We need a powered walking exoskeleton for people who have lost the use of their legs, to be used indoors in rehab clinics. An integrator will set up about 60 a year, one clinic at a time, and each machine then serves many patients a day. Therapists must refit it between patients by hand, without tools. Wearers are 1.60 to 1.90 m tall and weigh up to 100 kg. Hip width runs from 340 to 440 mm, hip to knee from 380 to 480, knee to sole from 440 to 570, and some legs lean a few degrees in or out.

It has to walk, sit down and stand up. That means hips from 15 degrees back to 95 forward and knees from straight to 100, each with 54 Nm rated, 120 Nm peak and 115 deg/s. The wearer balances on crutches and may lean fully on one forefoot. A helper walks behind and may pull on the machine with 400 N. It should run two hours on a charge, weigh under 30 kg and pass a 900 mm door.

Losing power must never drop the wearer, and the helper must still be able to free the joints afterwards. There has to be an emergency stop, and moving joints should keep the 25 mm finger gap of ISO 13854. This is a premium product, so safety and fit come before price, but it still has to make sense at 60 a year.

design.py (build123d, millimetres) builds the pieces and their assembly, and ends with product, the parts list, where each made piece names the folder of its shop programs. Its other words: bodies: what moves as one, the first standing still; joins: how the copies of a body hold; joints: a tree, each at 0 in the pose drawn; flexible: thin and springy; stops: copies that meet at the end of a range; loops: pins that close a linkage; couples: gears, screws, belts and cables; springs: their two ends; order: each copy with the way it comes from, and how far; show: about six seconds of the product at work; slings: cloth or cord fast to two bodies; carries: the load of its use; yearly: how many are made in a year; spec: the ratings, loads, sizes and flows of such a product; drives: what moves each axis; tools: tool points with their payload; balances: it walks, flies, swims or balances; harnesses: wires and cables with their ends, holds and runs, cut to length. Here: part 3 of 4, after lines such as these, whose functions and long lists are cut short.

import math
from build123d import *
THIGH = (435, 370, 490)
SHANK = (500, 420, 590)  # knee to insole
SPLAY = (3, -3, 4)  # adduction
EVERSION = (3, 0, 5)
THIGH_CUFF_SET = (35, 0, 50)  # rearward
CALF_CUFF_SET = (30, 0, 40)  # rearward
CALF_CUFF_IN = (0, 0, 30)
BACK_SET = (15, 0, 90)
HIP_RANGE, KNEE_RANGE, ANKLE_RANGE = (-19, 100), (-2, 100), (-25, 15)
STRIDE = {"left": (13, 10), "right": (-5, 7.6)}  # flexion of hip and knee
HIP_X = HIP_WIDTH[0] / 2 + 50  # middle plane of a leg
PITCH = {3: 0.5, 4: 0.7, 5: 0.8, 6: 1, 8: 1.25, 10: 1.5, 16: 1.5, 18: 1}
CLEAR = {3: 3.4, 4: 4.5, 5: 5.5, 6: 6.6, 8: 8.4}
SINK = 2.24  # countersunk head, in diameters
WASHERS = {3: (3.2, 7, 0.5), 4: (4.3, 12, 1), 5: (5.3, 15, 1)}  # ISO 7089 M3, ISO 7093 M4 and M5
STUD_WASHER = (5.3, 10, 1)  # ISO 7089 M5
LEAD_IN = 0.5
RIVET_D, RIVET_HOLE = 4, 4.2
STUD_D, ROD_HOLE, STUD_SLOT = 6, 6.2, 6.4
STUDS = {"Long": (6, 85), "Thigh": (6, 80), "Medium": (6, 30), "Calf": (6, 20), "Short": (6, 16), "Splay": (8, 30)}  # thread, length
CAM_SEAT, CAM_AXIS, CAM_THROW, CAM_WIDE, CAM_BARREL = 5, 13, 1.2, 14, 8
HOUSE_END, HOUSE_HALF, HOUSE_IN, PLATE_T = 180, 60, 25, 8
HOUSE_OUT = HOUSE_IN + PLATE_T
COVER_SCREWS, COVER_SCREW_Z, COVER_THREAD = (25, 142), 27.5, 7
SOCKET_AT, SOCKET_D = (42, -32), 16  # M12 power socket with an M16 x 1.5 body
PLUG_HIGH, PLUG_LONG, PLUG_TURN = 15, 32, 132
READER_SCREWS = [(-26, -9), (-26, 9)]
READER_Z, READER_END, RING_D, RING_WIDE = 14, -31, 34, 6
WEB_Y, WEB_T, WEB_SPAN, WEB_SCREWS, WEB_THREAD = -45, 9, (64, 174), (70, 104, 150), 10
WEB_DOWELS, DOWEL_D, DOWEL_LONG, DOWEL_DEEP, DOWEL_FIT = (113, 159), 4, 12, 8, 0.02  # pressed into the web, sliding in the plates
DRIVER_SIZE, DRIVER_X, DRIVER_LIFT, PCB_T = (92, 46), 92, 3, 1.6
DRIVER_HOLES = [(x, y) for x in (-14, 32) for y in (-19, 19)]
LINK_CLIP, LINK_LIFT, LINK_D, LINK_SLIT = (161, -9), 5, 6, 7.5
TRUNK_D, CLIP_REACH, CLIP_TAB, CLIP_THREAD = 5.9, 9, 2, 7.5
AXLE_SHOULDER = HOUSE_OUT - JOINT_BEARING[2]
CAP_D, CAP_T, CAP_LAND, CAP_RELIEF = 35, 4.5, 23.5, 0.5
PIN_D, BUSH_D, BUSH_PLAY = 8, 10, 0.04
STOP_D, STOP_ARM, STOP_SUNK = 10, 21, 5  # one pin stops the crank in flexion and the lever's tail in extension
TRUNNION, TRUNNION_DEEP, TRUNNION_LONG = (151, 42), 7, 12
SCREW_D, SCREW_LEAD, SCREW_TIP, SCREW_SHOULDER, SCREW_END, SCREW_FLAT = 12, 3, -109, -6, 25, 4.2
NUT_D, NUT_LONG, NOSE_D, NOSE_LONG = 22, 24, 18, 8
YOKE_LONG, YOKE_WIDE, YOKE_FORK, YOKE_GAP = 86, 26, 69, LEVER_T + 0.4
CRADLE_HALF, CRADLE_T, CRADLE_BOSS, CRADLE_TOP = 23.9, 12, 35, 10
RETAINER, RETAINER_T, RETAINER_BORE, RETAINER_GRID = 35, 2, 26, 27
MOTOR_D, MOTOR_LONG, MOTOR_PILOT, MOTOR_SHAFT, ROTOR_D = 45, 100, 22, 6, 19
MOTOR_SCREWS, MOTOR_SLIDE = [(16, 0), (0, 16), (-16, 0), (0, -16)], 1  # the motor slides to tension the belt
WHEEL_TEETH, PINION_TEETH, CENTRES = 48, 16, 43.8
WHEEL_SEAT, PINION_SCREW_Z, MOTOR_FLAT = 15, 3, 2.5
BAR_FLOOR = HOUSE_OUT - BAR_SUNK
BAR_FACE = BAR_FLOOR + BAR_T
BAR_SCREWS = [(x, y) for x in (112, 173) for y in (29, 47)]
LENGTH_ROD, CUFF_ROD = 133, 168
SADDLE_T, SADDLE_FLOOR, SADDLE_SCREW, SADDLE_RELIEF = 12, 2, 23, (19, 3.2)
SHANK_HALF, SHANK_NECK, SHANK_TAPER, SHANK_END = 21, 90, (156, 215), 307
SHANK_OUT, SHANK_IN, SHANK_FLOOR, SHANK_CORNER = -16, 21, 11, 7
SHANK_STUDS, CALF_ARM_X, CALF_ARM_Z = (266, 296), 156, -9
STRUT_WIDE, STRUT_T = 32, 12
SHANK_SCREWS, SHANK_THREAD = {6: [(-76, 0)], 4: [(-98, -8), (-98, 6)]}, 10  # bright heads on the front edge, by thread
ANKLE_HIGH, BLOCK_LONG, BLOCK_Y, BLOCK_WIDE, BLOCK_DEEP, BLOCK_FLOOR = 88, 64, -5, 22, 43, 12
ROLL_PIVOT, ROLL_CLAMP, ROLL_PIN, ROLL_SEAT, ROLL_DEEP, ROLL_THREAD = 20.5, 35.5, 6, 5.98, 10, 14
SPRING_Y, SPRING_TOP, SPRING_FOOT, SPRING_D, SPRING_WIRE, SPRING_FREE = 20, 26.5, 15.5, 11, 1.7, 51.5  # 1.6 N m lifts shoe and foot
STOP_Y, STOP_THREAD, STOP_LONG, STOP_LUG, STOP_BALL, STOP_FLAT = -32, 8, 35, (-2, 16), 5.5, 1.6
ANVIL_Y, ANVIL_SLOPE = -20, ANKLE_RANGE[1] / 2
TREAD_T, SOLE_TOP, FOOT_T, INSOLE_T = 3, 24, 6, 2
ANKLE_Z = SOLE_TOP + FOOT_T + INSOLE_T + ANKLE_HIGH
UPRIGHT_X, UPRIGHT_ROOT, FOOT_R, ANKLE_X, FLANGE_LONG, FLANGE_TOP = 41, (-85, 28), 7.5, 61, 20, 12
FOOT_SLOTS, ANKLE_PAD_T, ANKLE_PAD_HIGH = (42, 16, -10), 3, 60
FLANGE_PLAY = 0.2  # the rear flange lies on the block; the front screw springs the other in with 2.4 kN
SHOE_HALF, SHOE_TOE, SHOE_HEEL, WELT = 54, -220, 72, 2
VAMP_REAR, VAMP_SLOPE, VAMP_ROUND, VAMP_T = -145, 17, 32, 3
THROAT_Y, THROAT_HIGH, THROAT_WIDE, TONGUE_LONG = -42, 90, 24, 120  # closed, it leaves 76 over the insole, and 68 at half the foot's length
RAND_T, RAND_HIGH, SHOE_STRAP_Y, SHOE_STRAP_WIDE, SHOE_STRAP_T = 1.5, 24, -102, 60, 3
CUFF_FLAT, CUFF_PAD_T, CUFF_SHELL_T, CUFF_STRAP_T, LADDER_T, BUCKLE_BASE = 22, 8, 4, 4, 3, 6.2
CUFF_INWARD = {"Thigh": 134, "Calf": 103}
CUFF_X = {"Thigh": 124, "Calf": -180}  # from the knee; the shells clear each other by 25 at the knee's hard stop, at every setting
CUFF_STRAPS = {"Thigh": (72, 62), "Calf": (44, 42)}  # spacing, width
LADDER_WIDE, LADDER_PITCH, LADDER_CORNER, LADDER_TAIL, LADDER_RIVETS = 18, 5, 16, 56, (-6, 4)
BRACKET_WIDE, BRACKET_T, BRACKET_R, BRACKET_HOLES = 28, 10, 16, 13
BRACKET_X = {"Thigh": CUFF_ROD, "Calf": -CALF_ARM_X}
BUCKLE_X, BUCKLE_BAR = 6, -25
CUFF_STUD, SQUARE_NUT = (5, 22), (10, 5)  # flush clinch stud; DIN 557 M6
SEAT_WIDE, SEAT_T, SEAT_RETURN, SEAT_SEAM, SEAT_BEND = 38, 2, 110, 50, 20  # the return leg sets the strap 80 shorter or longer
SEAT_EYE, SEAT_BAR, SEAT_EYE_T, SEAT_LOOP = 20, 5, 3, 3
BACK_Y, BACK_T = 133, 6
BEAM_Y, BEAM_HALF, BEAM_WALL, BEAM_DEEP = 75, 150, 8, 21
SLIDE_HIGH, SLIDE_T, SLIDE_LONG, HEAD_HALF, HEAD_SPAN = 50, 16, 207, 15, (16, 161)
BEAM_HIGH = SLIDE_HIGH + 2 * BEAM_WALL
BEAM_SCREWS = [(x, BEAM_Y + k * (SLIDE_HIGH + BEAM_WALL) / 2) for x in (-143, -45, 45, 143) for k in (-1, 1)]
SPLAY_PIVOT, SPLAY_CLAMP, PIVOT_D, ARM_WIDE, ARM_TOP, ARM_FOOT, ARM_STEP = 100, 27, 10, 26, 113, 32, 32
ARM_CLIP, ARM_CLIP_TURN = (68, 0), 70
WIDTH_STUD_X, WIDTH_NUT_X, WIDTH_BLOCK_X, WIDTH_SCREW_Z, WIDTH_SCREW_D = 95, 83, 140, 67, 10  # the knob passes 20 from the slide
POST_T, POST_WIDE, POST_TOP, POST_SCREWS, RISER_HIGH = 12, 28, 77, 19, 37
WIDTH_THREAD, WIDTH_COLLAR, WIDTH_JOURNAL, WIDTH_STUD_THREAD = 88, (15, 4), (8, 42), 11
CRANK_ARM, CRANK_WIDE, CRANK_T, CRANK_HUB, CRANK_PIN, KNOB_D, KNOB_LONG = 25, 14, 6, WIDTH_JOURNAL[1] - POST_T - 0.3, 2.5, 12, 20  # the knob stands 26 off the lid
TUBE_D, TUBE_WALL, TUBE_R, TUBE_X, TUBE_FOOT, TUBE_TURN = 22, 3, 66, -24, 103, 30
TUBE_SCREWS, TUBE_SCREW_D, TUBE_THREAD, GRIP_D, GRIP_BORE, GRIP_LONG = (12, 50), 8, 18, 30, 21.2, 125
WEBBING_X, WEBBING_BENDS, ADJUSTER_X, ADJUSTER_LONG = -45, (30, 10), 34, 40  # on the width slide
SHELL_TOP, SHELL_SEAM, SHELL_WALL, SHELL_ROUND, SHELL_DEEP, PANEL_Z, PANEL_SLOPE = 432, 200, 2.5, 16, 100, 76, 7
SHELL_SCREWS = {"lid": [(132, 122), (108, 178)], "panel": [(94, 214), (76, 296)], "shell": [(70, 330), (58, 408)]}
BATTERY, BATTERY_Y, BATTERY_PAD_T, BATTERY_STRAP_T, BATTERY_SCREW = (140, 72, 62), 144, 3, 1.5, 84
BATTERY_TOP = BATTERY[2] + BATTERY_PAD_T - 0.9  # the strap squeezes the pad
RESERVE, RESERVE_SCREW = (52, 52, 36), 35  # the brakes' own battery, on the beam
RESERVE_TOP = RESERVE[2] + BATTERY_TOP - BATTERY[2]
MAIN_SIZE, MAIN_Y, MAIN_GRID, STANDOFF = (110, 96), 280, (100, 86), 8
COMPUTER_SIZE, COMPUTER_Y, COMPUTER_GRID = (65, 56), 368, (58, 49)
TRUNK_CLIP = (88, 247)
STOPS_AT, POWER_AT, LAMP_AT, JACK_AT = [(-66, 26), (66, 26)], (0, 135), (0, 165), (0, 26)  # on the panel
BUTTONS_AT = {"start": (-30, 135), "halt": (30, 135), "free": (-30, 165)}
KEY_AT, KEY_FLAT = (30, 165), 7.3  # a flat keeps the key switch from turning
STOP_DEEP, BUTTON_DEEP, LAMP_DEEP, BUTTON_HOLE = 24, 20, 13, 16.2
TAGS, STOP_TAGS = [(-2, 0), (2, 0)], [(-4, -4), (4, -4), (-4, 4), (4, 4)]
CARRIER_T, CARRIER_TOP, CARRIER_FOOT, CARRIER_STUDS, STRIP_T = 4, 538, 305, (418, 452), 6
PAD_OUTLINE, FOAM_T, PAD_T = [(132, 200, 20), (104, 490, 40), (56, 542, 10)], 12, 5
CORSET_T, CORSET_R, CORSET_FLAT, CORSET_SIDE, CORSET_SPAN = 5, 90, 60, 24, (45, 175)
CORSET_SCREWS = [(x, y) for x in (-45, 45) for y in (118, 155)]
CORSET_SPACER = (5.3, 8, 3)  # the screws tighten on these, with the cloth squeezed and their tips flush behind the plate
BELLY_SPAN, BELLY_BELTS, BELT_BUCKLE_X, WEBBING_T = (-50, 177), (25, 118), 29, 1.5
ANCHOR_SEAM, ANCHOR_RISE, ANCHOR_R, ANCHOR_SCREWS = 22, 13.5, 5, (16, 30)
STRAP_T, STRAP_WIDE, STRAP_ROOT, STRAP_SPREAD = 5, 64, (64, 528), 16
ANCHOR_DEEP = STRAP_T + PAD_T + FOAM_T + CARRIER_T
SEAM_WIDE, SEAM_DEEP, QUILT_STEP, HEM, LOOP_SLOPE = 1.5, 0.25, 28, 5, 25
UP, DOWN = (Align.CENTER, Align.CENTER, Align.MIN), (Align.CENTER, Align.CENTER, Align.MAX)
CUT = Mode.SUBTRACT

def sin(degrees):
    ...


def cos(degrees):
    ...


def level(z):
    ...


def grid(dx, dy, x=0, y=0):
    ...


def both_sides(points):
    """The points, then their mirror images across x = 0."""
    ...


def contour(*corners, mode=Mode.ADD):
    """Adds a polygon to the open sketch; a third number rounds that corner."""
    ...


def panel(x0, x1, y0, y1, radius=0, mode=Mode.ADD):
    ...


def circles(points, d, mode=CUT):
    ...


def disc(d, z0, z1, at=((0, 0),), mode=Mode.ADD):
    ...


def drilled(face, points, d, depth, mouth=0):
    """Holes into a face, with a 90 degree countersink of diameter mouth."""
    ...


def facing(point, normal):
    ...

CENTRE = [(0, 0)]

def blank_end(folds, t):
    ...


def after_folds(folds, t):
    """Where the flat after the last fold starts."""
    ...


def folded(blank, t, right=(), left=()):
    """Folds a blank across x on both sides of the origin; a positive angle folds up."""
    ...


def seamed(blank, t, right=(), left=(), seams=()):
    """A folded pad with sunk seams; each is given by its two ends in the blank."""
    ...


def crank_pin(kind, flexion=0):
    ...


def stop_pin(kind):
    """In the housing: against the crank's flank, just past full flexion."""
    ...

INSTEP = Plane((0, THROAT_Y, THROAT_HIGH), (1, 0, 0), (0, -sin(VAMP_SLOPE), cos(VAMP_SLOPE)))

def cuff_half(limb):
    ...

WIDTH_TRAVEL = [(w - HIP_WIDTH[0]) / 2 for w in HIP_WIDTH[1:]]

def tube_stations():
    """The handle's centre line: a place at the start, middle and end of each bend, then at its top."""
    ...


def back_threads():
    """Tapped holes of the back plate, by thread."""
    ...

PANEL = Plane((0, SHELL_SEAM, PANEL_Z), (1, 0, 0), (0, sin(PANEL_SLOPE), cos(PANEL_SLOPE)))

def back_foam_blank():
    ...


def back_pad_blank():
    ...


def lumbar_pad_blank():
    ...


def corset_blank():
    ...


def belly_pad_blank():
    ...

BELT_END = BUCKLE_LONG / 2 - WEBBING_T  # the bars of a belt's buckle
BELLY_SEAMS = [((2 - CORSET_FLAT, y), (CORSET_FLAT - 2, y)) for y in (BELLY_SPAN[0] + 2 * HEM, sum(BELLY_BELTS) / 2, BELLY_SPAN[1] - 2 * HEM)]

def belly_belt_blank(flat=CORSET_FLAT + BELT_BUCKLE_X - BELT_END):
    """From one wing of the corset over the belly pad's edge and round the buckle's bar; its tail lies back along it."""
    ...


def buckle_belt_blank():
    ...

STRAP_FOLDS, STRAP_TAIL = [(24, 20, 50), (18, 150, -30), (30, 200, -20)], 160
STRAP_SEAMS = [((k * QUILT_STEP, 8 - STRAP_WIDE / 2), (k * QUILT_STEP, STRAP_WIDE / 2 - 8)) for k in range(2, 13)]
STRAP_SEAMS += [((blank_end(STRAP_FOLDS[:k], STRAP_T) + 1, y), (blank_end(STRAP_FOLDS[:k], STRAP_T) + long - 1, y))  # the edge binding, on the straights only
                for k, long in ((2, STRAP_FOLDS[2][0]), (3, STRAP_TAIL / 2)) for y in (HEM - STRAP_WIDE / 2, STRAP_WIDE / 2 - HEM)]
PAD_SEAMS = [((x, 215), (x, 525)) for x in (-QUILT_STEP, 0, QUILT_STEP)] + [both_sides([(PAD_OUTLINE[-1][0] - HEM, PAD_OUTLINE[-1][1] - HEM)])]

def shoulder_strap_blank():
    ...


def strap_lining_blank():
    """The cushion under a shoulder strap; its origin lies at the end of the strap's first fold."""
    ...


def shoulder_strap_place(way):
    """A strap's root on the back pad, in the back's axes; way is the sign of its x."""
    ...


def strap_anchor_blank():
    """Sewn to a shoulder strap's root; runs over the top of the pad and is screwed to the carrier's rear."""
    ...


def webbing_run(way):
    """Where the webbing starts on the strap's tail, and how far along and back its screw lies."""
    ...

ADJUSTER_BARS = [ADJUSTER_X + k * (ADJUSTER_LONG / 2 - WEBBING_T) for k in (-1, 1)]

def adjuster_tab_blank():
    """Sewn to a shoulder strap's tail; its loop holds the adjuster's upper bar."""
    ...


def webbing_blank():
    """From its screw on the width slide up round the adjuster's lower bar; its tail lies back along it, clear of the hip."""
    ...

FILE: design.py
def seat_strap_run(side):
    """The eye on the saddle, turned toward the corset's side; the strap's place under the eye's bar; its free length and its slope."""
    way, knee = SIDES[side], LEGS[side]["knee"]
    seam = BACK * Pos(-way * (CORSET_FLAT + CORSET_R), CORSET_SPAN[0], -BACK_T - CORSET_R - CORSET_SIDE / 2)
    screw = Vector(CUFF_ROD + SADDLE_SCREW, WEB_Y, way * (BAR_FACE + SADDLE_T))
    run = (knee.inverse() * seam).position - screw
    eye = knee * axes(screw, (run.X, run.Y, 0), (0, 0, way))
    bar = eye * Pos(SEAT_EYE, 0, SEAT_EYE_T / 2)
    end = (bar.inverse() * seam).position
    slope = math.degrees(math.atan2(end.Z, end.X) - math.asin((SEAT_LOOP + SEAT_T) / end.length))
    return eye, bar * Rot(0, -slope, 0) * Pos(HEM, 0, SEAT_LOOP + SEAT_T) * FLIP, end.length - HEM, slope


def seat_strap_blank(side):
    """Sewn to the corset; runs down round the eye's bar and back up to its slider."""
    _, _, along, slope = seat_strap_run(side)
    up, back = [(along, SEAT_BEND, round(slope - SPLAY[0], 1))], [(HEM, SEAT_LOOP, 180)]
    with BuildSketch() as blank:
        panel(-blank_end(back, SEAT_T) - SEAT_RETURN, blank_end(up, SEAT_T) + SEAT_SEAM, -SEAT_WIDE / 2, SEAT_WIDE / 2, 4)
    return blank.sketch, SEAT_T, up, back


def make_back_foam():
    return folded(*back_foam_blank())


def make_back_pad():
    return seamed(*back_pad_blank(), seams=PAD_SEAMS)


def make_lumbar_pad():
    return folded(*lumbar_pad_blank())


def make_corset():
    return folded(*corset_blank())


def make_belly_pad():
    return seamed(*belly_pad_blank(), seams=BELLY_SEAMS)


def make_belly_belt():
    return folded(*belly_belt_blank())


def make_buckle_belt():
    return folded(*buckle_belt_blank())


def make_strap_anchor():
    return folded(*strap_anchor_blank())


def make_shoulder_strap():
    return seamed(*shoulder_strap_blank(), seams=STRAP_SEAMS)


def make_strap_lining():
    return folded(*strap_lining_blank())


def make_webbing():
    return folded(*webbing_blank())


def make_adjuster_tab():
    return folded(*adjuster_tab_blank())


def make_seat_strap_left():
    return folded(*seat_strap_blank("left"))


def make_seat_strap_right():
    return folded(*seat_strap_blank("right"))


# ---- Bought parts

def make_ring(bore, d, z0, z1):
    with BuildPart() as part:
        disc(d, z0, z1)
        disc(bore, z0, z1, mode=CUT)
    return part.part


def make_bearing_ring(size, outer):
    bore, d, wide = size
    split_d = bore + 0.32 * (d - bore)
    return make_ring(split_d + 0.5, d, 0, wide) if outer else make_ring(bore, split_d, 0, wide)


def make_flanged_bush():
    with BuildPart() as part:
        disc(15, -1, 0)
        disc(BUSH_D, 0, 4.5)
        disc(PIN_D + BUSH_PLAY, -1, 5, mode=CUT)
    return part.part


def make_pin(d, length):
    with BuildPart() as part:
        disc(d, 0, length)
        chamfer(part.edges().filter_by(GeomType.CIRCLE), d / 16)
    return part.part


def make_screw(head, d, length):
    """Socket screws: "cap" ISO 4762, "button" ISO 7380, "sunk" ISO 10642, "set" ISO 4026."""
    r = d / 2
    rim = {"cap": {3: 5.5, 4: 7, 6: 10}.get(d), "button": {3: 5.7, 4: 7.6, 5: 9.5, 6: 10.5, 8: 14}[d], "sunk": SINK * d, "set": d}[head] / 2
    crown = {"cap": [(r, 0), (rim, 0), (rim, d, d / 10), (0, d)], "button": [(r, 0), (rim, 0), (rim, 0.1 * d), (0.6 * d, 0.55 * d), (0, 0.55 * d)],
             "sunk": [(r, r - rim), (rim, 0), (0, 0)], "set": [(r, 0), (0, 0)]}[head]
    key = {"cap": {3: 2.5, 4: 3, 6: 5}, "set": {3: 1.5, 8: 4}}.get(head, {3: 2, 4: 2.5, 5: 3, 6: 4, 8: 5})[d]
    with BuildPart() as part:
        with BuildSketch(Plane.XZ):
            contour((0, -length), (0.38 * d, -length), (r, 0.12 * d - length), *crown)
        revolve(axis=Axis.Z)
        with BuildSketch(level(crown[-1][1])):
            RegularPolygon(key / 2, 6, major_radius=False)
        extrude(amount=-0.4 * d, mode=CUT)
    return part.part


def make_shoulder_screw():
    """ISO 7379, 10 x 20, M8."""
    with BuildPart() as part:
        disc(16, 0, 7)
        disc(PIVOT_D - 0.04, -20, 0)
        disc(8, -33, -20)
        with BuildSketch(level(7)):
            RegularPolygon(2.5, 6, major_radius=False)
        extrude(amount=-4, mode=CUT)
    return part.part


def make_thrust_screw():
    """A set screw whose tip is a swivelling, flattened ball. The ball's centre is the origin."""
    with BuildPart() as part:
        Sphere(STOP_BALL / 2)
        split(bisect_by=facing((0, 0, 0), (0, sin(ANVIL_SLOPE), cos(ANVIL_SLOPE))).offset(-STOP_FLAT))
        add(Pos(0, 0, STOP_LONG - STOP_FLAT) * make_screw("set", STOP_THREAD, STOP_LONG - 1.3))
    return part.part


def make_clinch_stud():
    """Its head is pressed flush into the sheet."""
    with BuildPart() as part:
        disc(CUFF_STUD[0], 0, CUFF_STUD[1])
        chamfer(part.edges().sort_by(Axis.Z)[-1], LEAD_IN)
    return part.part


def make_nut(d, flats, high):
    with BuildPart() as part:
        with BuildSketch():
            RegularPolygon(flats / 2, 6, major_radius=False)
            circles(CENTRE, d)
        extrude(amount=high)
    return part.part


def make_lock_nut():
    """ISO 10511, M8 x 1."""
    with BuildPart() as part:
        add(make_nut(8, 13, 6.8))
        add(make_ring(8, 11.5, 6.8, 9.2))
    return part.part


def make_washer(d):
    bore, outside, t = WASHERS[d]
    return make_ring(bore, outside, 0, t)


def make_square_nut():
    with BuildPart() as part:
        with BuildSketch():
            Rectangle(SQUARE_NUT[0], SQUARE_NUT[0])
            circles(CENTRE, STUD_D)
        extrude(amount=SQUARE_NUT[1])
    return part.part


def make_standoff():
    with BuildPart() as part:
        with BuildSketch():
            RegularPolygon(2.75, 6, major_radius=False)
        extrude(amount=STANDOFF)
        disc(3, -BACK_T + 0.2, 0)
        disc(3, 1, STANDOFF, mode=CUT)
    return part.part


def make_rivet(grip):
    d, rim, high = RIVET_D, 0.875 * RIVET_D, 0.6 * RIVET_D
    with BuildPart() as part:
        with BuildSketch(Plane.XZ):
            contour((0, -grip - high), (rim, -grip - high, high - 0.1), (rim, -grip), (d / 2, -grip), (d / 2, 0), (rim, 0), (rim, high, high - 0.1), (0, high))
        revolve(axis=Axis.Z)
    return part.part


def make_cam_washer(d):
    """The thrust washer of a cam lever; it bears on z = 0."""
    with BuildPart() as part:
        disc(16, 0, CAM_SEAT)
        chamfer(part.edges().sort_by(Axis.Z)[-1], 1)
        disc(ROD_HOLE, 0, CAM_SEAT, mode=CUT)
        scale(by=d / STUD_D)
    return part.part


def make_cam_stud(d, length):
    """Stud and barrel of a cam lever."""
    with BuildPart() as part:
        disc(STUD_D, -length * STUD_D / d, CAM_AXIS)
        with Locations((0, 0, CAM_AXIS)):
            Cylinder(CAM_BARREL / 2, CAM_WIDE, rotation=(90, 0, 0))
        scale(by=d / STUD_D)
    return part.part


def make_cam_lever(d):
    with BuildPart() as part:
        with BuildSketch(Plane.XZ):
            circles([(0, CAM_AXIS - CAM_THROW)], 2 * (CAM_AXIS - CAM_THROW - CAM_SEAT), Mode.ADD)
            contour((3, 12.5), (42, 11.5, 40), (62, 4.5, 1.5), (64, 8.5, 1.5), (43, 16.5, 45), (1, 18.5))
            circles([(0, CAM_AXIS)], CAM_BARREL + 0.1)
        extrude(amount=CAM_WIDE / 2, both=True)
        with BuildSketch(Plane.XZ):  # the stud swings here, through 90 degrees
            panel(-12, STUD_D / 2, 0, CAM_AXIS + STUD_D / 2)
        extrude(amount=STUD_SLOT / 2, both=True, mode=CUT)
        scale(by=d / STUD_D)
    return part.part


def make_clip(d):
    """A P-clip: the screw stands at the origin, the cable runs along x."""
    with BuildPart() as part:
        with BuildSketch(Plane.YZ):
            panel(-4, CLIP_REACH, 0, CLIP_TAB)
            circles([(CLIP_REACH, d / 2 + 1)], d + 2, Mode.ADD)
            circles([(CLIP_REACH, d / 2 + 1)], d)
        extrude(amount=4, both=True)
        drilled(level(CLIP_TAB), CENTRE, CLEAR[3], CLIP_TAB)
    return part.part


def make_panel_part(head, high, body, deep, tags=()):
    """A button, lamp, socket or plug that seats on z = 0, with solder tags behind."""
    with BuildPart() as part:
        disc(head, 0, high)
        chamfer(part.edges().sort_by(Axis.Z)[-1], min(high / 2, 1))
        disc(body, -deep, 0)
        if tags:
            with Locations(*[(x, y, -deep) for x, y in tags]):
                Box(0.5, 2, 4, align=DOWN)
    return part.part


def make_charging_socket():
    with BuildPart() as part:
        add(make_panel_part(10, 2, 8, LAMP_DEEP, TAGS))
        disc(5.7, -8, 2, mode=CUT)
        disc(2, -8, 0)
    return part.part


def make_key_switch():
    with BuildPart() as part:
        add(make_panel_part(19, 4, 16, STOP_DEEP, STOP_TAGS))
        Box(2, 7, 16, mode=CUT)  # keyway
        with BuildSketch():
            panel(KEY_FLAT, BUTTON_HOLE, -BUTTON_HOLE, BUTTON_HOLE)
        extrude(amount=-STOP_DEEP, mode=CUT)
    return part.part


def make_stop_button():
    with BuildPart() as part:
        add(make_panel_part(20, 5, 16, STOP_DEEP, STOP_TAGS))
        disc(13, 5, 14)
        disc(30, 13, 27)
        fillet(part.edges().sort_by(Axis.Z)[-1], 7)
    return part.part


def make_leg_plug():
    with BuildPart() as part:
        disc(18, 3, 8)
        disc(15, 8, PLUG_HIGH + 8)
        fillet(part.edges().sort_by(Axis.Z)[-1], 1)
        with BuildSketch(Plane.YZ):
            circles([(0, PLUG_HIGH)], 13, Mode.ADD)
        with BuildSketch(Plane.YZ.offset(PLUG_LONG)):
            circles([(0, PLUG_HIGH)], 10, Mode.ADD)
        loft()
        disc(12, -5, 3)
    return part.part


def make_leg_socket():
    with BuildPart() as part:
        add(make_nut(12, 19, 3))
        disc(SOCKET_D, -PLATE_T - 1, 0)
        disc(12, -6, 0, mode=CUT)
    return part.part


def make_strap_buckle(wide, long):
    """A moulded buckle with a bar at each end, for webbing of that width."""
    with BuildPart() as part:
        with BuildSketch():
            RectangleRounded(long + 4, wide + 8, 3)
            with GridLocations(long, 0, 2, 1):
                Rectangle(12, wide + 1, mode=CUT)
            with GridLocations(0, wide + 16, 1, 2):
                Circle(8, mode=CUT)
        extrude(amount=8)
        with Locations(*both_sides([(long / 2 - WEBBING_T, 0, 2 * WEBBING_T)])):
            Cylinder(WEBBING_T, wide + 1, rotation=(90, 0, 0))
    return part.part


def make_seat_slider():
    """Grips the seat strap; the end of the strap's return leg is sewn round its middle bar"""
    with BuildPart() as part:
        with BuildSketch(level(-1.5)):
            RectangleRounded(22, SEAT_WIDE + 8, 3)
        extrude(amount=2 * (SEAT_LOOP + SEAT_T + 1.5))
        with Locations((0, 0, 0), (0, 0, SEAT_T + 2 * SEAT_LOOP)):
            Box(22, SEAT_WIDE + 1, SEAT_T, align=UP, mode=CUT)
    return part.part


# ---- Where the links stand

SIDES = {"left": 1, "right": -1}
FLIP = Rot(180, 0, 0)


def axes(origin, x, z):
    return Plane(origin, x, z).location


def leg_places(side, hip_z):
    way, (hip, knee) = SIDES[side], STRIDE[side]
    arm = Pos(way * HIP_X, 0, hip_z + SPLAY_PIVOT) * Rot(0, way * SPLAY[0], 0) * axes((0, 0, -SPLAY_PIVOT), (0, 0, -1), (-1, 0, 0))
    thigh = arm * Rot(0, 0, hip)
    lower = thigh * Pos(THIGH[0], 0) * Rot(0, 0, 180)
    shank = lower * Rot(0, 0, -knee)
    strut = shank * Pos(ANKLE_HIGH - SHANK[0], 0, way * (SHANK_FLOOR + STRUT_T / 2))
    block = strut * Rot(0, 0, knee - hip)
    foot = block * Pos(-ROLL_PIVOT, 0) * Rot(0, -way * EVERSION[0], 0) * axes((ROLL_PIVOT - ANKLE_Z, -FLANGE_PLAY / 2, way * ANKLE_X), (0, 0, -1), (1, 0, 0))
    return {"arm": arm, "hip": thigh, "knee": lower, "shank": shank, "strut": strut, "block": block, "foot": foot}


HIP_Z = -min(leg_places(side, 0)["foot"].position.Z for side in SIDES)
LEGS = {side: leg_places(side, HIP_Z) for side in SIDES}
BACK = axes((0, BACK_Y, HIP_Z), (-1, 0, 0), (0, 1, 0))
FRONT = BACK * Pos(0, 0, -BACK_T) * Rot(0, 180, 0)  # on the back plate's front: x to the wearer's left, z forward


def spring_ends(side):
    return (LEGS[side]["block"] * Pos(0.45 - SPRING_FOOT, SPRING_Y)).position, (LEGS[side]["strut"] * Pos(SPRING_TOP - 0.25, SPRING_Y)).position


def spring_length(side):
    foot, top = spring_ends(side)
    return round((top - foot).length, 1)


def make_toe_spring_left():  # left and right are one spring at two fitted lengths
    return make_ring(SPRING_D - 2 * SPRING_WIRE, SPRING_D, 0, spring_length("left"))


def make_toe_spring_right():
    return make_ring(SPRING_D - 2 * SPRING_WIRE, SPRING_D, 0, spring_length("right"))


# ---- Putting it together: each copy gets its place, its body and its step of the order

PLACES, BODIES, ORDER, CAMS = {}, {"back": []}, [], {}
JOINS, JOINTS, STOPS, LOOPS, COUPLES, DRIVES, SPRINGS, SLINGS, HARNESSES = ([] for _ in range(9))


def point(place, *at):
    return list((place * Pos(*at or (0, 0, 0))).position)


def heading(place, *way):
    return list(((place * Pos(*way)).position - place.position).normalized())


def copy(piece, body, place):
    PLACES.setdefault(piece, []).append(place)
    BODIES.setdefault(body, []).append(name := f"{piece}-{len(PLACES[piece])}")
    return name


def step(steps, names, place, way=(0, 0, 1), travel=40):
    steps.append({"put": names, "from": heading(place, *way), "travel": travel})
    return names


def put(steps, piece, body, place, way=(0, 0, 1), travel=40, **joins):
    """One copy, which comes from way in its own axes; joins are given as press=other copy."""
    name, = step(steps, [copy(piece, body, place)], place, way, travel)
    JOINS.extend([name, other, how] for how, other in joins.items())
    return name


def wrap(steps, piece, body, place, **joins):
    """A band that is laid round what is there."""
    steps.append({"put": [name := copy(piece, body, place)], "in_place": "wound"})
    JOINS.extend([name, other, how] for how, other in joins.items())
    return name


def fasten(steps, piece, body, face, points=CENTRE, travel=20):
    return step(steps, [copy(piece, body, face * Pos(*p)) for p in points], face, travel=travel)


def washered(steps, d, screw, body, face, points=CENTRE):
    fasten(steps, f"Washer M{d}", body, face, points, 10)
    return fasten(steps, screw, body, face * Pos(0, 0, WASHERS[d][2]), points)


def group(steps, name, inner, place, way=(0, 0, 1), travel=60):
    steps.append({"group": name, "steps": inner})
    step(steps, ["@" + name], place, way, travel)


def joint(name, kind, on, moves, place, axis=(0, 0, 1), setting=None, **more):
    """setting: the value as drawn, the least and the most."""
    span = {"range": [round(v - setting[0], 3) for v in setting[1:]]} if setting else {}
    JOINTS.append({"name": name, "type": kind, "on": on, "moves": moves, "at": point(place), "axis": heading(place, *axis), **span, **more})


def raised(side):
    """A bent knee takes the foot off the floor."""
    return {f"{side} knee": 70}


def end_stops(name, setting, least, most):
    STOPS.extend({"joint": name, "at": round(v - setting[0], 3), "between": pair} for v, pair in zip(setting[1:], (least, most)))


def cam_lever(steps, name, size, body, place, seat=None):
    """seat: the body under the washer, where the stud lifts with a lock."""
    washer = put(steps, f"Cam washer M{STUDS[size][0]}", seat or body, place, travel=15)
    stud, lever = step(steps, [copy(f"{size} cam stud", body, place), copy(f"{size} cam lever", name, place)], place, travel=STUDS[size][1] + 5)
    joint(name, "hinge", body, name, place * Pos(0, 0, CAM_AXIS * STUDS[size][0] / STUD_D), (0, -1, 0), (0, 0, 90), holds_by=[washer, lever])
    CAMS[name] = [washer, lever]
    return stud


def index_lock(name, on, place, pair, levers):
    """The toothed piece of pair lifts off the other by the cams' throw. Gives what must move before the length is set."""
    opened, lift = dict.fromkeys(levers, 90), (0, 0, CAM_THROW)
    joint(name, "slide", on, name, place, setting=lift, holds_by=pair, after=opened)
    end_stops(name, lift, pair, CAMS[levers[0]])
    return opened | {name: CAM_THROW}

def clip(steps, piece, body, place, d):
    """A P-clip with its screw; gives the hold that it makes."""
    name = put(steps, piece, body, place)
    fasten(steps, "Button screw M3x8", body, place * Pos(0, 0, CLIP_TAB))
    return {"by": name, "at": point(place, 0, CLIP_REACH, d / 2 + 1), "along": heading(place, 1, 0, 0)}


def side_face(place, way, z):
    """A face across a housing that looks out toward way; points on it are (x, way * y)."""
    return place * Pos(0, 0, way * z) * (FLIP if way < 0 else Location())


def build_actuator(steps, name, kind, housing, lever, place, flexion, span):
    """Motor, belt and ball screw on their cradle, and the yoke that the nut pushes."""
    reach = lambda angle: Vector(TRUNNION) - crank_pin(kind, angle)
    along = place * axes(TRUNNION, reach(flexion), (0, 0, 1))
    at, eye = along * Rot(0, 90, 0), along * Pos(-reach(flexion).length, 0)
    wheel_at = at * Rot(0, 0, -90)
    pinion_at = wheel_at * Pos(CENTRES, 0)
    motor_at, seat = pinion_at * Pos(0, 0, -CRADLE_T / 2), at * Pos(0, 0, SCREW_SHOULDER)
    rocker, spindle, rotor, rod = (f"{name} {word}" for word in ("cradle", "screw", "rotor", "yoke"))
    unit, geared = [], []
    cradle = put(unit, "Cradle", rocker, at)
    for way in (-1, 1):
        put(unit, "Trunnion", rocker, side_face(along, way, CRADLE_HALF - TRUNNION_DEEP), press=cradle)
    outer, inner = step(unit, [copy("Thrust bearing outer", rocker, seat), copy("Thrust bearing inner", spindle, seat)], at, (0, 0, -1))
    JOINS.append([outer, cradle, "press"])
    put(unit, "Retainer", rocker, seat * FLIP)
    fasten(unit, "Button screw M3x8", rocker, seat * FLIP * Pos(0, 0, RETAINER_T), grid(RETAINER_GRID, RETAINER_GRID))
    motor, shaft = step(geared, [copy("Motor", rocker, motor_at), copy("Motor shaft", rotor, motor_at)], at)
    pinion = put(geared, "Motor pulley", rotor, pinion_at)
    fasten(geared, "Set screw M3x4", rotor, pinion_at * Pos(MOTOR_FLAT + 4, 0, PINION_SCREW_Z) * Rot(0, 90, 0))
    group(unit, f"{name} motor", geared, at, (0, 0, -1))
    washered(unit, 3, "Button screw M3x16", rocker, pinion_at * Pos(0, 0, CRADLE_T / 2), MOTOR_SCREWS)
    screw, nut = step(unit, [copy("Ball screw", spindle, wheel_at), copy("Ball nut", rod, eye * Pos(YOKE_LONG, 0) * Rot(0, 90, 0))], at, (0, 0, -1))
    wheel = put(unit, "Screw pulley", spindle, wheel_at)
    fasten(unit, "Lock nut", spindle, at * Pos(0, 0, WHEEL_SEAT))
    belt = wrap(unit, "Belt", rocker, wheel_at)  # slid over the large pulley, which has no flange
    yoke = put(unit, "Yoke", rod, eye, (-1, 0, 0), 90)
    fasten(unit, "Set screw M3x4", rod, eye * Pos(YOKE_LONG - NOSE_LONG / 2, 0, YOKE_WIDE / 2))
    group(steps, f"{name} actuator", unit, at, (0, 1, 0), 80)
    put(steps, "Yoke pin", rod, eye * Pos(0, 0, -YOKE_WIDE / 2), press=yoke)
    tilts = [math.degrees(math.atan2(reach(a).Y, reach(a).X)) for a in (flexion, *range(span[0], span[1] + 1))]
    joint(rocker, "hinge", housing, rocker, along, setting=(tilts[0], min(tilts) - 0.05, max(tilts) + 0.05))
    joint(rod, "slide", rocker, rod, eye * Pos(YOKE_LONG, 0), (1, 0, 0), [-reach(a).length + more for a, more in zip((flexion, *span), (0, -0.05, 0.05))])
    joint(spindle, "hinge", rocker, spindle, at)
    joint(rotor, "hinge", rocker, rotor, motor_at)
    LOOPS.append({"between": [rod, lever], "at": point(eye), "axis": heading(eye, 0, 0, 1)})
    COUPLES.append({"follows": spindle, "drive": rod, "ratio": -360 / SCREW_LEAD, "between": [screw, nut], "unit": True})
    COUPLES.append({"follows": rotor, "drive": spindle, "between": [pinion, wheel], "belt": belt})
    # 0.44 N m x 3 on a lead of 3 at 87 % pushes 2.4 kN at 83 mm/s; the driver caps the peak at 5.3 kN and 120 N m.
    # The crank's arm is 40 mm at most (96 N m, 119 deg/s) and 23 at the straight knee (55 N m, 120 peak). It falls short only
    # in the last degrees: 21 at the hip's full extension (51 N m, 112 peak) and 19 at its full flexion (46 N m, 101 peak)
    DRIVES.append({"joint": name, "by": [motor, shaft], "rated": 54, "peak": 120, "speed": 115, "brake": True})
    return motor, motor_at * Pos(0, 0, -MOTOR_LONG)


def build_lever(steps, piece, kind, body, place):
    lever = put(steps, piece, body, place)
    put(steps, "Axle", body, place, (0, 0, -1), 60, press=lever)
    put(steps, "Eye bush", body, place * Pos(crank_pin(kind)), press=lever)
    sleeve = put(steps, "Axle sleeve", body, place)
    put(steps, "Encoder ring", body, place * Pos(0, 0, READER_Z + 1), glue=sleeve)  # its zero is taught at the extension stop
    return lever


def build_housing(steps, side, kind, housing, lever, flexion, span):
    """Closes a drive housing round the lever's axle. Gives what the wiring needs."""
    name, place, parts = f"{side} {kind}", LEGS[side][kind], {}
    parts["motor"], parts["tail"] = build_actuator(steps, name, kind, housing, lever, place, flexion, span)
    for way, hand in ((1, "right"), (-1, "left")):
        cheek, seat = [], side_face(place, way, AXLE_SHOULDER)
        plate = parts[way] = put(cheek, f"{kind.title()} plate {hand}", housing, place)
        outer, _ = step(cheek, [copy("Joint bearing outer", housing, seat), copy("Joint bearing inner", lever, seat)], seat)
        JOINS.append([outer, plate, "press"])
        put(cheek, "Trunnion bush", housing, side_face(place * Pos(*TRUNNION), way, HOUSE_IN), (0, 0, -1), press=plate)
        if way > 0:
            put(cheek, "Stop pin", housing, place * Pos(stop_pin(kind)) * Pos(0, 0, -HOUSE_IN - STOP_SUNK), (0, 0, -1), press=plate)
            parts["reader"] = put(cheek, "Encoder reader", housing, place, (0, 0, -1))
            fasten(cheek, "Button screw M3x8", housing, place * Pos(0, 0, HOUSE_IN - 3) * FLIP, READER_SCREWS)
        group(steps, f"{name} {hand} plate", cheek, seat, travel=30)
        if way > 0:
            spacer = put(pinned := [], "Web", housing, web := place * Pos(0, WEB_Y) * Rot(90, 0, 0))
            for x, k in ((x, k) for x in WEB_DOWELS for k in (-1, 1)):
                put(pinned, "Web dowel", housing, side_face(place * Pos(x, WEB_Y), k, HOUSE_IN - DOWEL_DEEP), press=spacer)
            group(steps, f"{name} web", pinned, place, (0, 0, -1))
        screw, z = ("Sunk screw M4x16", HOUSE_OUT) if kind == "hip" else ("Sunk screw M4x12", BAR_FLOOR)
        fasten(steps, screw, housing, side_face(place, way, z), [(x, way * WEB_Y) for x in WEB_SCREWS])
        put(steps, "Axle cap", lever, side_face(place, way, HOUSE_OUT), travel=15)
        fasten(steps, "Sunk screw M6x16", lever, side_face(place, way, HOUSE_OUT + CAP_T))
    board = web * Pos(DRIVER_X, 0, WEB_T / 2 + DRIVER_LIFT)
    parts["driver"] = put(steps, "Driver board", housing, board)
    fasten(steps, "Button screw M3x8", housing, board * Pos(0, 0, PCB_T), DRIVER_HOLES)
    parts["clip"] = clip(steps, "Link clip", housing, web * Pos(*LINK_CLIP, WEB_T / 2 + LINK_LIFT), LINK_D)
    return parts | {"place": place, "name": name}


def build_cuff(side, limb, arm_body, cuff_body, link):
    """Shell, pad and two ratchet straps, bolted to their bracket. Gives the steps, the bracket, the shell and its studs."""
    way, half, steps, holes = SIDES[side], cuff_half(limb), [], both_sides([(BRACKET_HOLES / 2, 0)])
    centre, arm = (link * axes((x, 0, way * CUFF_INWARD[limb]), (0, 0, -way), (0, -1, 0)) for x in (CUFF_X[limb], BRACKET_X[limb]))
    shell = put(steps, f"{limb} shell", cuff_body, centre * Pos(0, 0, -half - CUFF_SHELL_T))
    studs = [put(steps, "Cuff stud", cuff_body, arm * Pos(x, y, -half) * FLIP, (0, 0, -1), 25, press=shell) for x, y in holes]
    bracket = put(steps, f"{limb} bracket", arm_body, behind := arm * Pos(0, 0, -half - CUFF_SHELL_T - BRACKET_T), (0, 0, -1), 200)
    fasten(steps, "Stud washer", cuff_body, behind * FLIP, holes)
    fasten(steps, "Stud nut", cuff_body, behind * FLIP * Pos(0, 0, STUD_WASHER[2]), holes)
    for k in (-1, 1):
        row = centre * Pos(0, k * CUFF_STRAPS[limb][0] / 2)
        tongue = put(steps, f"{limb} strap", cuff_body, row * Pos(0, 0, half))
        buckle = put(steps, "Ratchet buckle", cuff_body, row * Pos(BUCKLE_X, 0, half + CUFF_STRAP_T))
        band = wrap(steps, f"{limb} band", cuff_body, row * axes((-half, 0, 0), (0, 0, 1), (-1, 0, 0)), sew=tongue)
        JOINS.extend([band, bar, "tie"] for bar in (shell, buckle))
        outside = row * axes((half + CUFF_SHELL_T, 0, 0), (0, 0, 1), (1, 0, 0))
        steps.append({"put": [copy(f"{limb} ladder", cuff_body, outside)], "in_place": "threaded"})
        fasten(steps, "Rivet 4x7", cuff_body, outside * Pos(0, 0, -CUFF_SHELL_T) * FLIP, [(x, 0) for x in LADDER_RIVETS])
    wrap(steps, f"{limb} pad", cuff_body, centre * Pos(0, 0, -half) * Rot(0, 0, 90 - way * 90), glue=shell)  # self-adhesive hook-and-loop
    return steps, bracket, shell, studs


def build_shoe(steps, side, plate):
    """The upper goes round the foot plate, and the sole is cemented under it."""
    foot, floor = f"{side} foot", LEGS[side]["foot"]
    bed = floor * Pos(0, 0, SOLE_TOP)
    instep = bed * INSTEP.location
    vamp = put(toe := [], "Vamp", foot, bed)
    put(toe, "Toe rand", foot, bed, (0, -1, 1), sew=vamp)
    put(toe, "Shoe tongue", foot, instep * Pos(0, 0, -2 * VAMP_T), (0, 1, 0), sew=vamp)
    group(steps, f"{side} toe box", toe, bed, (0, -1, 0), 90)
    quarters = wrap(steps, "Quarters", foot, bed * Pos(0, 0, -VAMP_T), glue=plate, sew=vamp)
    collar = wrap(steps, "Collar", foot, bed * Pos(0, SHOE_HEEL) * Rot(90, 0, 0), sew=quarters)
    put(steps, "Shoe strap", foot, instep * Pos(0, SHOE_STRAP_Y - THROAT_Y) * Rot(0, 0, 90 - SIDES[side] * 90), sew=quarters)  # one end only
    sole = put(steps, "Sole", foot, floor * Pos(0, 0, TREAD_T), (0, 0, -1))
    JOINS.extend([sole, upper, "glue"] for upper in (vamp, quarters, collar))
    put(steps, "Tread", foot, floor, (0, 0, -1), glue=sole)


def build_foot(side, strut_body):
    """Strut, ankle and shoe. Gives the steps and the strut."""
    way, leg, steps = SIDES[side], LEGS[side], []
    ankle, foot, floor = f"{side} ankle", f"{side} foot", leg["foot"]
    strut = put(steps, "Strut", strut_body, leg["strut"])
    put(steps, "Ankle bush", strut_body, leg["strut"], press=strut)
    anvil = -BLOCK_FLOOR * cos(ANVIL_SLOPE) - ANVIL_Y * sin(ANVIL_SLOPE)
    ball = (anvil + STOP_FLAT - STOP_Y * sin(ANVIL_SLOPE)) / cos(ANVIL_SLOPE)
    stop, = fasten(steps, "Thrust screw", strut_body, leg["strut"] * Pos(ball, STOP_Y) * Rot(0, 90, 0), travel=30)
    fasten(steps, "Stop nut", strut_body, leg["strut"] * Pos(STOP_LUG[1], STOP_Y) * Rot(0, 90, 0))
    fasten(steps, "Cap screw M3x5", strut_body, leg["strut"] * Pos(SPRING_TOP, SPRING_Y) * Rot(0, -90, 0))  # centres the spring
    low, high = spring_ends(side)
    spring = put(steps, f"Toe spring {side}", ankle, facing(low, high - low).location, (0, 0, -1))
    block = put(steps, "Ankle block", ankle, leg["block"], (-1, 0, 0))
    put(steps, "Ankle pin", ankle, leg["block"] * Pos(0, 0, -BLOCK_WIDE / 2), press=block)
    plate = put(steps, f"Foot plate {side}", foot, floor * Pos(0, 0, SOLE_TOP), (-way, 0, 0))
    for end in (-1, 1):
        face = leg["block"] * axes((0, BLOCK_Y + end * BLOCK_LONG / 2, 0), (1, 0, 0), (0, end, 0))
        put(steps, "Eversion pin", ankle, face * Pos(-ROLL_PIVOT, 0, -ROLL_DEEP), press=block)
        screw, = fasten(steps, "Button screw M6x16", ankle, face * Pos(-ROLL_CLAMP, 0, FLANGE_PLAY * (end < 0) + FOOT_T))
    put(steps, "Insole", foot, floor * Pos(0, 0, SOLE_TOP + FOOT_T + INSOLE_T * (way < 0)) * Rot(0, 90 - way * 90, 0), (0, 0, way), 20, glue=plate)
    inside = axes((way * (UPRIGHT_X - FOOT_T), BLOCK_Y, ANKLE_Z - FLANGE_TOP + FOOT_T - ANKLE_PAD_HIGH / 2), (0, 1, 0), (-way, 0, 0))
    put(steps, "Ankle pad", foot, floor * inside, travel=20, glue=plate)
    build_shoe(steps, side, plate)
    lift = (STRIDE[side][1] - STRIDE[side][0], *ANKLE_RANGE)
    joint(ankle, "hinge", strut_body, ankle, leg["strut"], setting=lift, after=raised(side))
    end_stops(ankle, lift, [strut, block], [stop, block])
    SPRINGS.append({"copy": spring, "from": [ankle, list(low)], "to": [strut_body, list(high)]})
    joint(f"{side} eversion", "hinge", ankle, foot, leg["block"] * Pos(-ROLL_PIVOT, 0), (0, -way, 0), EVERSION, holds_by=[plate, block], after=raised(side))
    end_stops(f"{side} eversion", EVERSION, [plate, screw], [plate, screw])
    return steps, strut


def build_leg(side, slide):
    """From the splay pivot down. Gives the two housings' parts."""
    way, leg, (hip_angle, knee_angle) = SIDES[side], LEGS[side], STRIDE[side]
    pelvis, arm, thigh, lower, shank, strut = (f"{side} {word}" for word in ("slide", "arm", "upper thigh", "lower thigh", "shank", "strut"))
    outer = lambda place, z, x, y=0, turn=0: side_face(place * Pos(x, y), -way, z) * Rot(0, 0, turn)

    inner = []
    hip_arm = build_lever(inner, "Hip arm", "hip", arm, leg["arm"])
    group(ORDER, arm, inner, leg["arm"], (0, 1, 0))
    behind = leg["arm"] * axes((0, -BACK_Y - SLIDE_T, 0), (1, 0, 0), (0, -1, 0))
    fasten(ORDER, "Splay pivot", arm, behind * Pos(-SPLAY_PIVOT, 0, 0.1), travel=40)
    stud = cam_lever(ORDER, f"{side} splay lever", "Splay", arm, behind * Pos(-SPLAY_CLAMP, 0))
    joint(f"{side} splay", "hinge", pelvis, arm, behind * Pos(-SPLAY_PIVOT, 0, -SLIDE_T / 2), (0, 0, way), SPLAY, holds_by=[slide, hip_arm], after={f"{side} splay lever": 90, **raised(side)})
    end_stops(f"{side} splay", SPLAY, [stud, slide], [stud, slide])

    hip = build_housing(ORDER, side, "hip", thigh, arm, hip_angle, HIP_RANGE)
    joint(f"{side} hip", "hinge", arm, thigh, leg["hip"], setting=(hip_angle, *HIP_RANGE), after=raised(side))
    hip["socket at"] = outer(leg["hip"], HOUSE_OUT, *SOCKET_AT, -way * PLUG_TURN)
    hip["socket"] = put(ORDER, "Leg socket", thigh, hip["socket at"])
    put(ORDER, "Blanking plug", thigh, side_face(leg["hip"] * Pos(*SOCKET_AT), way, HOUSE_OUT), travel=15)
    bars = {}
    for k in (-1, 1):
        bars[k] = put(ORDER, "Thigh bar", thigh, leg["hip"] * Pos(0, 0, BAR_FLOOR if k > 0 else -BAR_FACE), (0, 0, k), 15)
        fasten(ORDER, "Button screw M5x12", thigh, side_face(leg["hip"], k, BAR_FACE), [(x, k * y) for x, y in BAR_SCREWS])

    inner = []
    head = build_lever(inner, f"Shank {side}", "knee", shank, leg["shank"])
    for d, points in SHANK_SCREWS.items():
        fasten(inner, f"Bright screw M{d}x8", shank, leg["shank"] * axes((0, -SHANK_HALF, 0), (1, 0, 0), (0, -1, 0)), [(x, way * z) for x, z in points])
    knee = build_housing(inner, side, "knee", lower, shank, knee_angle, KNEE_RANGE)
    group(ORDER, lower, inner, leg["knee"], (-1, 0, 0), 130)
    joint(f"{side} knee", "hinge", lower, shank, leg["knee"], (0, 0, -1), (knee_angle, *KNEE_RANGE), after={f"{side} hip": 60})  # a raised thigh does the same
    rod = side_face(leg["knee"] * Pos(CUFF_ROD, WEB_Y), way, BAR_FACE)
    lock, cuff = f"{side} thigh lock", f"{side} thigh cuff"
    saddle = put(inner := [], "Saddle", lock, rod)
    eye = seat_strap_run(side)[0]
    knee["eye"] = put(inner, "Seat eye", lock, eye)
    washered(inner, 5, "Button screw M5x12", lock, eye * Pos(0, 0, SEAT_EYE_T))
    group(ORDER, lock, inner, rod, travel=15)
    length_stud = cam_lever(ORDER, f"{side} thigh lever", "Thigh", lock, outer(leg["knee"], BAR_FACE, LENGTH_ROD, WEB_Y, 180), lower)
    inner, bracket, _, _ = build_cuff(side, "Thigh", cuff, cuff, leg["knee"])
    group(ORDER, cuff, inner, leg["knee"], (0, 1, 0), 200)
    put(ORDER, "Square nut", lock, rod * Pos(0, 0, SADDLE_FLOOR + BRACKET_T - SQUARE_NUT[1]), (0, -way, 0))
    stud = cam_lever(ORDER, f"{cuff} lever", "Long", lock, outer(leg["knee"], BAR_FACE, CUFF_ROD, WEB_Y), lower)
    freed = index_lock(lock, lower, rod, [saddle, bars[way]], [f"{side} thigh lever", f"{cuff} lever"])
    joint(f"{side} thigh length", "slide", thigh, lower, leg["knee"] * Pos(LENGTH_ROD, WEB_Y), (-1, 0, 0), THIGH, holds_by=[bars[-way], knee[-way]], after=freed | raised(side))
    end_stops(f"{side} thigh length", THIGH, [stud, bars[-way]], [length_stud, bars[-way]])
    joint(cuff, "slide", lock, cuff, leg["knee"] * Pos(CUFF_ROD, WEB_Y, way * (BAR_FACE + SADDLE_FLOOR)), (0, 1, 0), THIGH_CUFF_SET, holds_by=[bracket, saddle], after={f"{cuff} lever": 90})
    end_stops(cuff, THIGH_CUFF_SET, [stud, bracket], [stud, bracket])

    inner, bar = build_foot(side, strut)
    group(ORDER, strut, inner, leg["shank"], (0, 0, way), 20)
    lock, levers = f"{side} shank lock", [f"{side} upper shank lever", f"{side} lower shank lever"]
    plate = put(ORDER, "Shank lock", lock, at := side_face(leg["shank"] * Pos(-sum(SHANK_STUDS) / 2, 0), way, SHANK_FLOOR + STRUT_T), travel=15)
    studs = [cam_lever(ORDER, name, "Medium", lock, outer(leg["shank"], 0, -x, 0, turn), shank) for name, x, turn in zip(levers, SHANK_STUDS, (0, 180))]
    freed = index_lock(lock, shank, at, [plate, bar], levers)
    joint(f"{side} shank length", "slide", shank, strut, leg["shank"] * Pos(-SHANK_STUDS[0], 0, way * SHANK_FLOOR), (-1, 0, 0), SHANK, holds_by=[bar, head], after=freed | raised(side))
    end_stops(f"{side} shank length", SHANK, [studs[1], bar], [studs[0], bar])

    cuff, holder = f"{side} calf cuff", f"{side} calf bracket"
    inner, bracket, shell, screws = build_cuff(side, "Calf", holder, cuff, leg["shank"])
    group(ORDER, cuff, inner, leg["shank"], (0, 1, 0), 120)
    seat = outer(leg["shank"], BRACKET_T - CALF_ARM_Z, -CALF_ARM_X, 0, -way * 90)
    stud = cam_lever(ORDER, f"{cuff} lever", "Calf", shank, seat)
    joint(holder, "slide", shank, holder, seat, (1, 0, 0), CALF_CUFF_SET, holds_by=[bracket, head], after={f"{cuff} lever": 90})
    end_stops(holder, CALF_CUFF_SET, [stud, bracket], [stud, bracket])
    joint(cuff, "slide", holder, cuff, leg["shank"] * Pos(-CALF_ARM_X, cuff_half("Calf") + CUFF_SHELL_T, way * CUFF_INWARD["Calf"]), (0, 0, way), CALF_CUFF_IN, holds_by=[shell, bracket])
    end_stops(cuff, CALF_CUFF_IN, [screws[0], bracket], [screws[1], bracket])
    return hip, knee


def build_pelvis():
    """Beam, slides, back plate, width screws and handles. Gives the back plate, the beam and the slides."""
    beam = put(ORDER, "Beam", "back", BACK)
    ends = {side: BACK * Pos(-way * HIP_X, 0, SLIDE_T / 2) * Rot(0, 90 + way * 90, 0) for side, way in SIDES.items()}
    slides = {side: put(ORDER, "Width slide", f"{side} slide", end, (1, 0, 0), 120) for side, end in ends.items()}
    plate = put(ORDER, "Back plate", "back", BACK * Pos(0, 0, -BACK_T), (0, 0, -1))
    fasten(ORDER, "Sunk screw M4x12", "back", FRONT, BEAM_SCREWS)
    for side, way in SIDES.items():
        body, crank, inner = f"{side} slide", f"{side} width crank", []
        post = lambda x: BACK * Pos(-way * x, BEAM_Y, WIDTH_SCREW_Z)
        shaft = post(WIDTH_BLOCK_X - POST_T / 2) * axes((0, 0, 0), (0, -1, 0), (-way, 0, 0))
        screw = put(inner, "Width screw", crank, shaft)
        nut = put(inner, "Width nut", body, post(WIDTH_NUT_X), (way, 0, 0), 70)
        put(inner, "Width bearing", "back", post(WIDTH_BLOCK_X), (-way, 0, 0))
        arm = put(inner, "Width crank", crank, tip := shaft * Pos(0, 0, WIDTH_JOURNAL[1]))
        put(inner, "Crank pin", crank, tip * Pos(0, CRANK_WIDE / 2, -CRANK_T / 2) * Rot(90, 0, 0), press=arm)
        put(inner, "Crank knob", crank, tip * Pos(CRANK_ARM, 0))
        for x, z, on in ((WIDTH_NUT_X, SLIDE_T, body), (WIDTH_BLOCK_X, BEAM_DEEP, "back")):
            put(ORDER, "Width riser", on, BACK * Pos(-way * x, BEAM_Y, z))
        group(ORDER, crank, inner, BACK)
        for x, piece, on in ((WIDTH_NUT_X, "Cap screw M4x70", body), (WIDTH_BLOCK_X, "Cap screw M4x60", "back")):
            fasten(ORDER, piece, on, BACK * Pos(-way * x, BEAM_Y, POST_TOP), [(0, k * POST_SCREWS / 2) for k in (-1, 1)], 75)
        stud = cam_lever(ORDER, f"{side} width lever", "Short", body, BACK * axes((-way * WIDTH_STUD_X, BEAM_Y - BEAM_HIGH / 2, SLIDE_T / 2), (-way, 0, 0), (0, -1, 0)))
        joint(f"{side} width", "slide", "back", body, post(WIDTH_NUT_X), (-way, 0, 0), (0, *WIDTH_TRAVEL), holds_by=[slides[side], beam], after={f"{side} width lever": 90})
        end_stops(f"{side} width", (0, *WIDTH_TRAVEL), [stud, beam], [stud, beam])
        joint(crank, "hinge", "back", crank, shaft * Pos(0, 0, POST_T / 2))
        COUPLES.append({"follows": f"{side} width", "drive": crank, "ratio": -PITCH[WIDTH_SCREW_D] / 360, "between": [nut, screw]})
        root = Pos(way * (HIP_X + TUBE_X), BACK_Y + SLIDE_T / 2, HIP_Z + TUBE_FOOT)
        tube = put(inner := [], f"Handle {side}", body, bent := root * Rot(0, 0, 90 - way * (90 - TUBE_TURN)))
        put(inner, "Handle plug", body, root, (0, 0, -1), 60, glue=tube)
        group(ORDER, f"{side} handle", inner, root)
        fasten(ORDER, "Button screw M8x35", body, root * axes((-way * TUBE_D / 2, 0, 0), (0, 0, 1), (-way, 0, 0)), [(up, 0) for up in TUBE_SCREWS], 38)
        put(ORDER, "Grip", body, bent * tube_stations()[-1][-1], travel=GRIP_LONG + 5, press=tube)
    return plate, beam, slides


def build_pack(plate, beam):
    """Batteries, boards and the trunk cables' clips. Gives what the wiring needs."""
    parts, deck = {}, BACK * Pos(0, 0, STANDOFF)
    fasten(ORDER, "Standoff", "back", BACK, back_threads()[3])
    for key, piece, y, holes in (("main", "Main board", MAIN_Y, MAIN_GRID), ("computer", "Computer", COMPUTER_Y, COMPUTER_GRID)):
        parts[key] = put(ORDER, piece, "back", deck * Pos(0, y))
        fasten(ORDER, "Button screw M3x8", "back", deck * Pos(0, y, PCB_T), grid(*holes))
    put(ORDER, "Battery pad", "back", BACK * Pos(0, BATTERY_Y), glue=plate)
    parts["battery"] = put(ORDER, "Battery", "back", BACK * Pos(0, BATTERY_Y, BATTERY_TOP - BATTERY[2]))
    put(ORDER, "Battery strap", "back", BACK * Pos(0, BATTERY_Y, BATTERY_TOP), travel=70)
    fasten(ORDER, "Button screw M4x6", "back", BACK * Pos(0, BATTERY_Y, BATTERY_STRAP_T), both_sides([(BATTERY_SCREW, 0)]))
    bed = BACK * Pos(0, BEAM_Y, BEAM_DEEP)
    pad = put(ORDER, "Reserve pad", "back", bed, glue=beam)  # self-adhesive on both sides
    parts["reserve"] = put(ORDER, "Reserve battery", "back", bed * Pos(0, 0, RESERVE_TOP - RESERVE[2]), glue=pad)
    put(ORDER, "Reserve strap", "back", bed * Pos(0, 0, RESERVE_TOP), travel=70)
    fasten(ORDER, "Button screw M4x6", "back", bed * Pos(0, 0, BATTERY_STRAP_T), both_sides([(RESERVE_SCREW, 0)]))
    for side, way in SIDES.items():
        top = LEGS[side]["arm"] * axes((-ARM_TOP, -ARM_CLIP[0], ARM_CLIP[1]), (0, way, 0), (-1, 0, 0)) * Rot(0, 0, way * ARM_CLIP_TURN)
        parts[side] = {"pack": clip(ORDER, "Trunk clip", "back", deck * Pos(-way * TRUNK_CLIP[0], TRUNK_CLIP[1]), TRUNK_D), "arm": clip(ORDER, "Trunk clip", f"{side} arm", top, TRUNK_D)}
    return parts


def build_harness(plate):
    """Strap carrier, pads, corset and straps."""
    carrier = put(ORDER, "Carrier", "carrier", FRONT)
    strip = put(inner := [], "Nut strip", "back", FRONT * Pos(0, sum(CARRIER_STUDS) / 2, CARRIER_T) * Rot(0, 0, 90))
    guide = put(inner, "Guide pin", "back", FRONT * Pos(0, CARRIER_STUDS[0], -BACK_T), (0, 0, -1), press=strip)
    group(ORDER, "nut strip", inner, FRONT)
    stud = cam_lever(ORDER, "back lever", "Short", "back", BACK * Pos(0, CARRIER_STUDS[1]))
    joint("back height", "slide", "back", "carrier", FRONT * Pos(0, CARRIER_STUDS[0]), (0, 1, 0), BACK_SET, holds_by=[carrier, plate], after={"back lever": 90})
    end_stops("back height", BACK_SET, [stud, carrier], [guide, carrier])
    foam = put(ORDER, "Back foam", "carrier", FRONT * Pos(0, 0, CARRIER_T), glue=carrier)  # self-adhesive hook-and-loop
    pad = put(ORDER, "Back pad", "carrier", FRONT * Pos(0, 0, CARRIER_T + FOAM_T), glue=foam)
    corset = put(ORDER, "Corset", "back", FRONT)
    fasten(ORDER, "Corset spacer", "back", FRONT, CORSET_SCREWS)
    washered(ORDER, 5, "Button screw M5x10", "back", FRONT * Pos(0, 0, CORSET_SPACER[2]), CORSET_SCREWS)
    put(ORDER, "Lumbar pad", "back", FRONT * Pos(0, 0, CORSET_T), glue=corset)  # self-adhesive hook-and-loop
    belly_at = FRONT * Pos(0, 0, 2 * CORSET_R + CORSET_SIDE)
    put(ORDER, "Belly pad", "back", belly_at, sew=corset)  # sewn to one wing only, so that the corset opens
    for y in BELLY_BELTS:
        middle = belly_at * Pos(BELT_BUCKLE_X, y, CORSET_T)
        put(ORDER, "Belt buckle", "back", middle)  # both belts are threaded round its bars
        for piece, turn in (("Buckle belt", 0), ("Belly belt", 180)):
            wrap(ORDER, piece, "back", middle * Rot(0, 0, turn) * Pos(BELT_END + HEM, 0), sew=corset)
    for side, way in SIDES.items():
        inner, root = [], BACK * shoulder_strap_place(-way)
        strap = put(inner, "Shoulder strap", "carrier", root, sew=pad)
        put(inner, "Strap lining", "carrier", root * after_folds(STRAP_FOLDS[:1], STRAP_T) * Pos(0, 0, -STRAP_T), (0, 0, -1), glue=strap)
        group(ORDER, f"{side} shoulder strap", inner, root)
        wrap(ORDER, "Strap anchor", "carrier", root * Pos(ANCHOR_SEAM, 0, STRAP_T) * Rot(0, 0, 180), sew=strap)
        washered(ORDER, 4, "Button screw M4x6", "carrier", root * Pos(0, 0, STRAP_T - ANCHOR_DEEP - 1) * FLIP, [(x, 0) for x in ANCHOR_SCREWS])
        start, along, back = webbing_run(-way)
        adjuster = put(ORDER, "Strap adjuster", "carrier", start * Pos(ADJUSTER_X, 0))
        JOINS.append([adjuster, wrap(ORDER, "Adjuster tab", "carrier", start, sew=strap), "sew"])
        webbing = wrap(ORDER, "Webbing", "carrier", start * Pos(ADJUSTER_BARS[1] + HEM, 0), tie=adjuster)
        washered(ORDER, 5, "Button screw M5x12", f"{side} slide", start * Pos(along, 0, WEBBING_T - back))
        SLINGS.append([webbing, "carrier", f"{side} slide"])
        loop = seat_strap_run(side)[1]
        slider = put(ORDER, "Seat slider", "back", loop * Pos(SEAT_RETURN - 4 * HEM, 0), (0, 0, -1))
        seat = wrap(ORDER, f"Seat strap {side}", "back", loop, sew=corset, tie=LEG_PARTS[side][1]["eye"])
        JOINS.append([slider, seat, "sew"])
        SLINGS.append([seat, "back", f"{side} thigh lock"])


def close_up():
    """The covers go on last, over the wiring. Gives the parts on the shell's panel."""
    for side in SIDES:
        for kind, body, faces in (("hip", "upper", ("front", "rear")), ("knee", "lower", ("rear", "front"))):
            for way, face in zip((1, -1), faces):
                put(ORDER, f"{kind.title()} {face} cover", f"{side} {body} thigh", LEGS[side][kind], (0, way, 0), 80)
                if (kind, face) == ("hip", "rear"):  # comes up from below, in front of the width slide
                    ORDER[-1] = {"put": ORDER[-1]["put"], "path": [list(Vector(heading(LEGS[side][kind], *move)) * Vector(move).length) for move in ((0, -61, 0), (55, 0, 0), (0, 0, -SIDES[side] * 120))]}
                seat = LEGS[side][kind] * axes((0, way * (HOUSE_HALF + 2.5), 0), (1, 0, 0), (0, way, 0))
                fasten(ORDER, "Button screw M3x8", f"{side} {body} thigh", seat, [(x, k * COVER_SCREW_Z) for x in COVER_SCREWS for k in (-1, 1)])
    parts = {}
    for shell, controls in (("Stop panel", [("Stop button", 16, STOPS_AT), ("Charging socket", 8, [JACK_AT])]),
                            ("Back shell", [("Command button", 16, list(BUTTONS_AT.values())), ("Power button", 16, [POWER_AT]), ("Key switch", 16, [KEY_AT]), ("Status lamp", 8, [LAMP_AT])])):
        put(inner := [], shell, "back", BACK)
        for piece, nut, points in controls:
            parts[piece] = fasten(inner, piece, "back", BACK * PANEL.location, points, 35)
            fasten(inner, f"Panel nut M{nut}", "back", BACK * PANEL.location * Pos(0, 0, -SHELL_WALL * cos(PANEL_SLOPE)) * FLIP, [(x, -y) for x, y in points], 28)
        group(ORDER, shell.lower(), inner, BACK, travel=80)
    put(ORDER, "Battery lid", "back", BACK, travel=80)
    fasten(ORDER, "Button screw M4x8", "back", BACK * Pos(0, 0, 4), both_sides(sum(SHELL_SCREWS.values(), [])), 100)
    return parts


BACK_PLATE, BEAM, SLIDES = build_pelvis()
LEG_PARTS = {side: build_leg(side, SLIDES[side]) for side in SIDES}
PACK = build_pack(BACK_PLATE, BEAM)
LEG_PLUGS = {side: put(ORDER, "Leg plug", f"{side} upper thigh", LEG_PARTS[side][0]["socket at"]) for side in SIDES}
build_harness(BACK_PLATE)
CONTROLS = close_up()
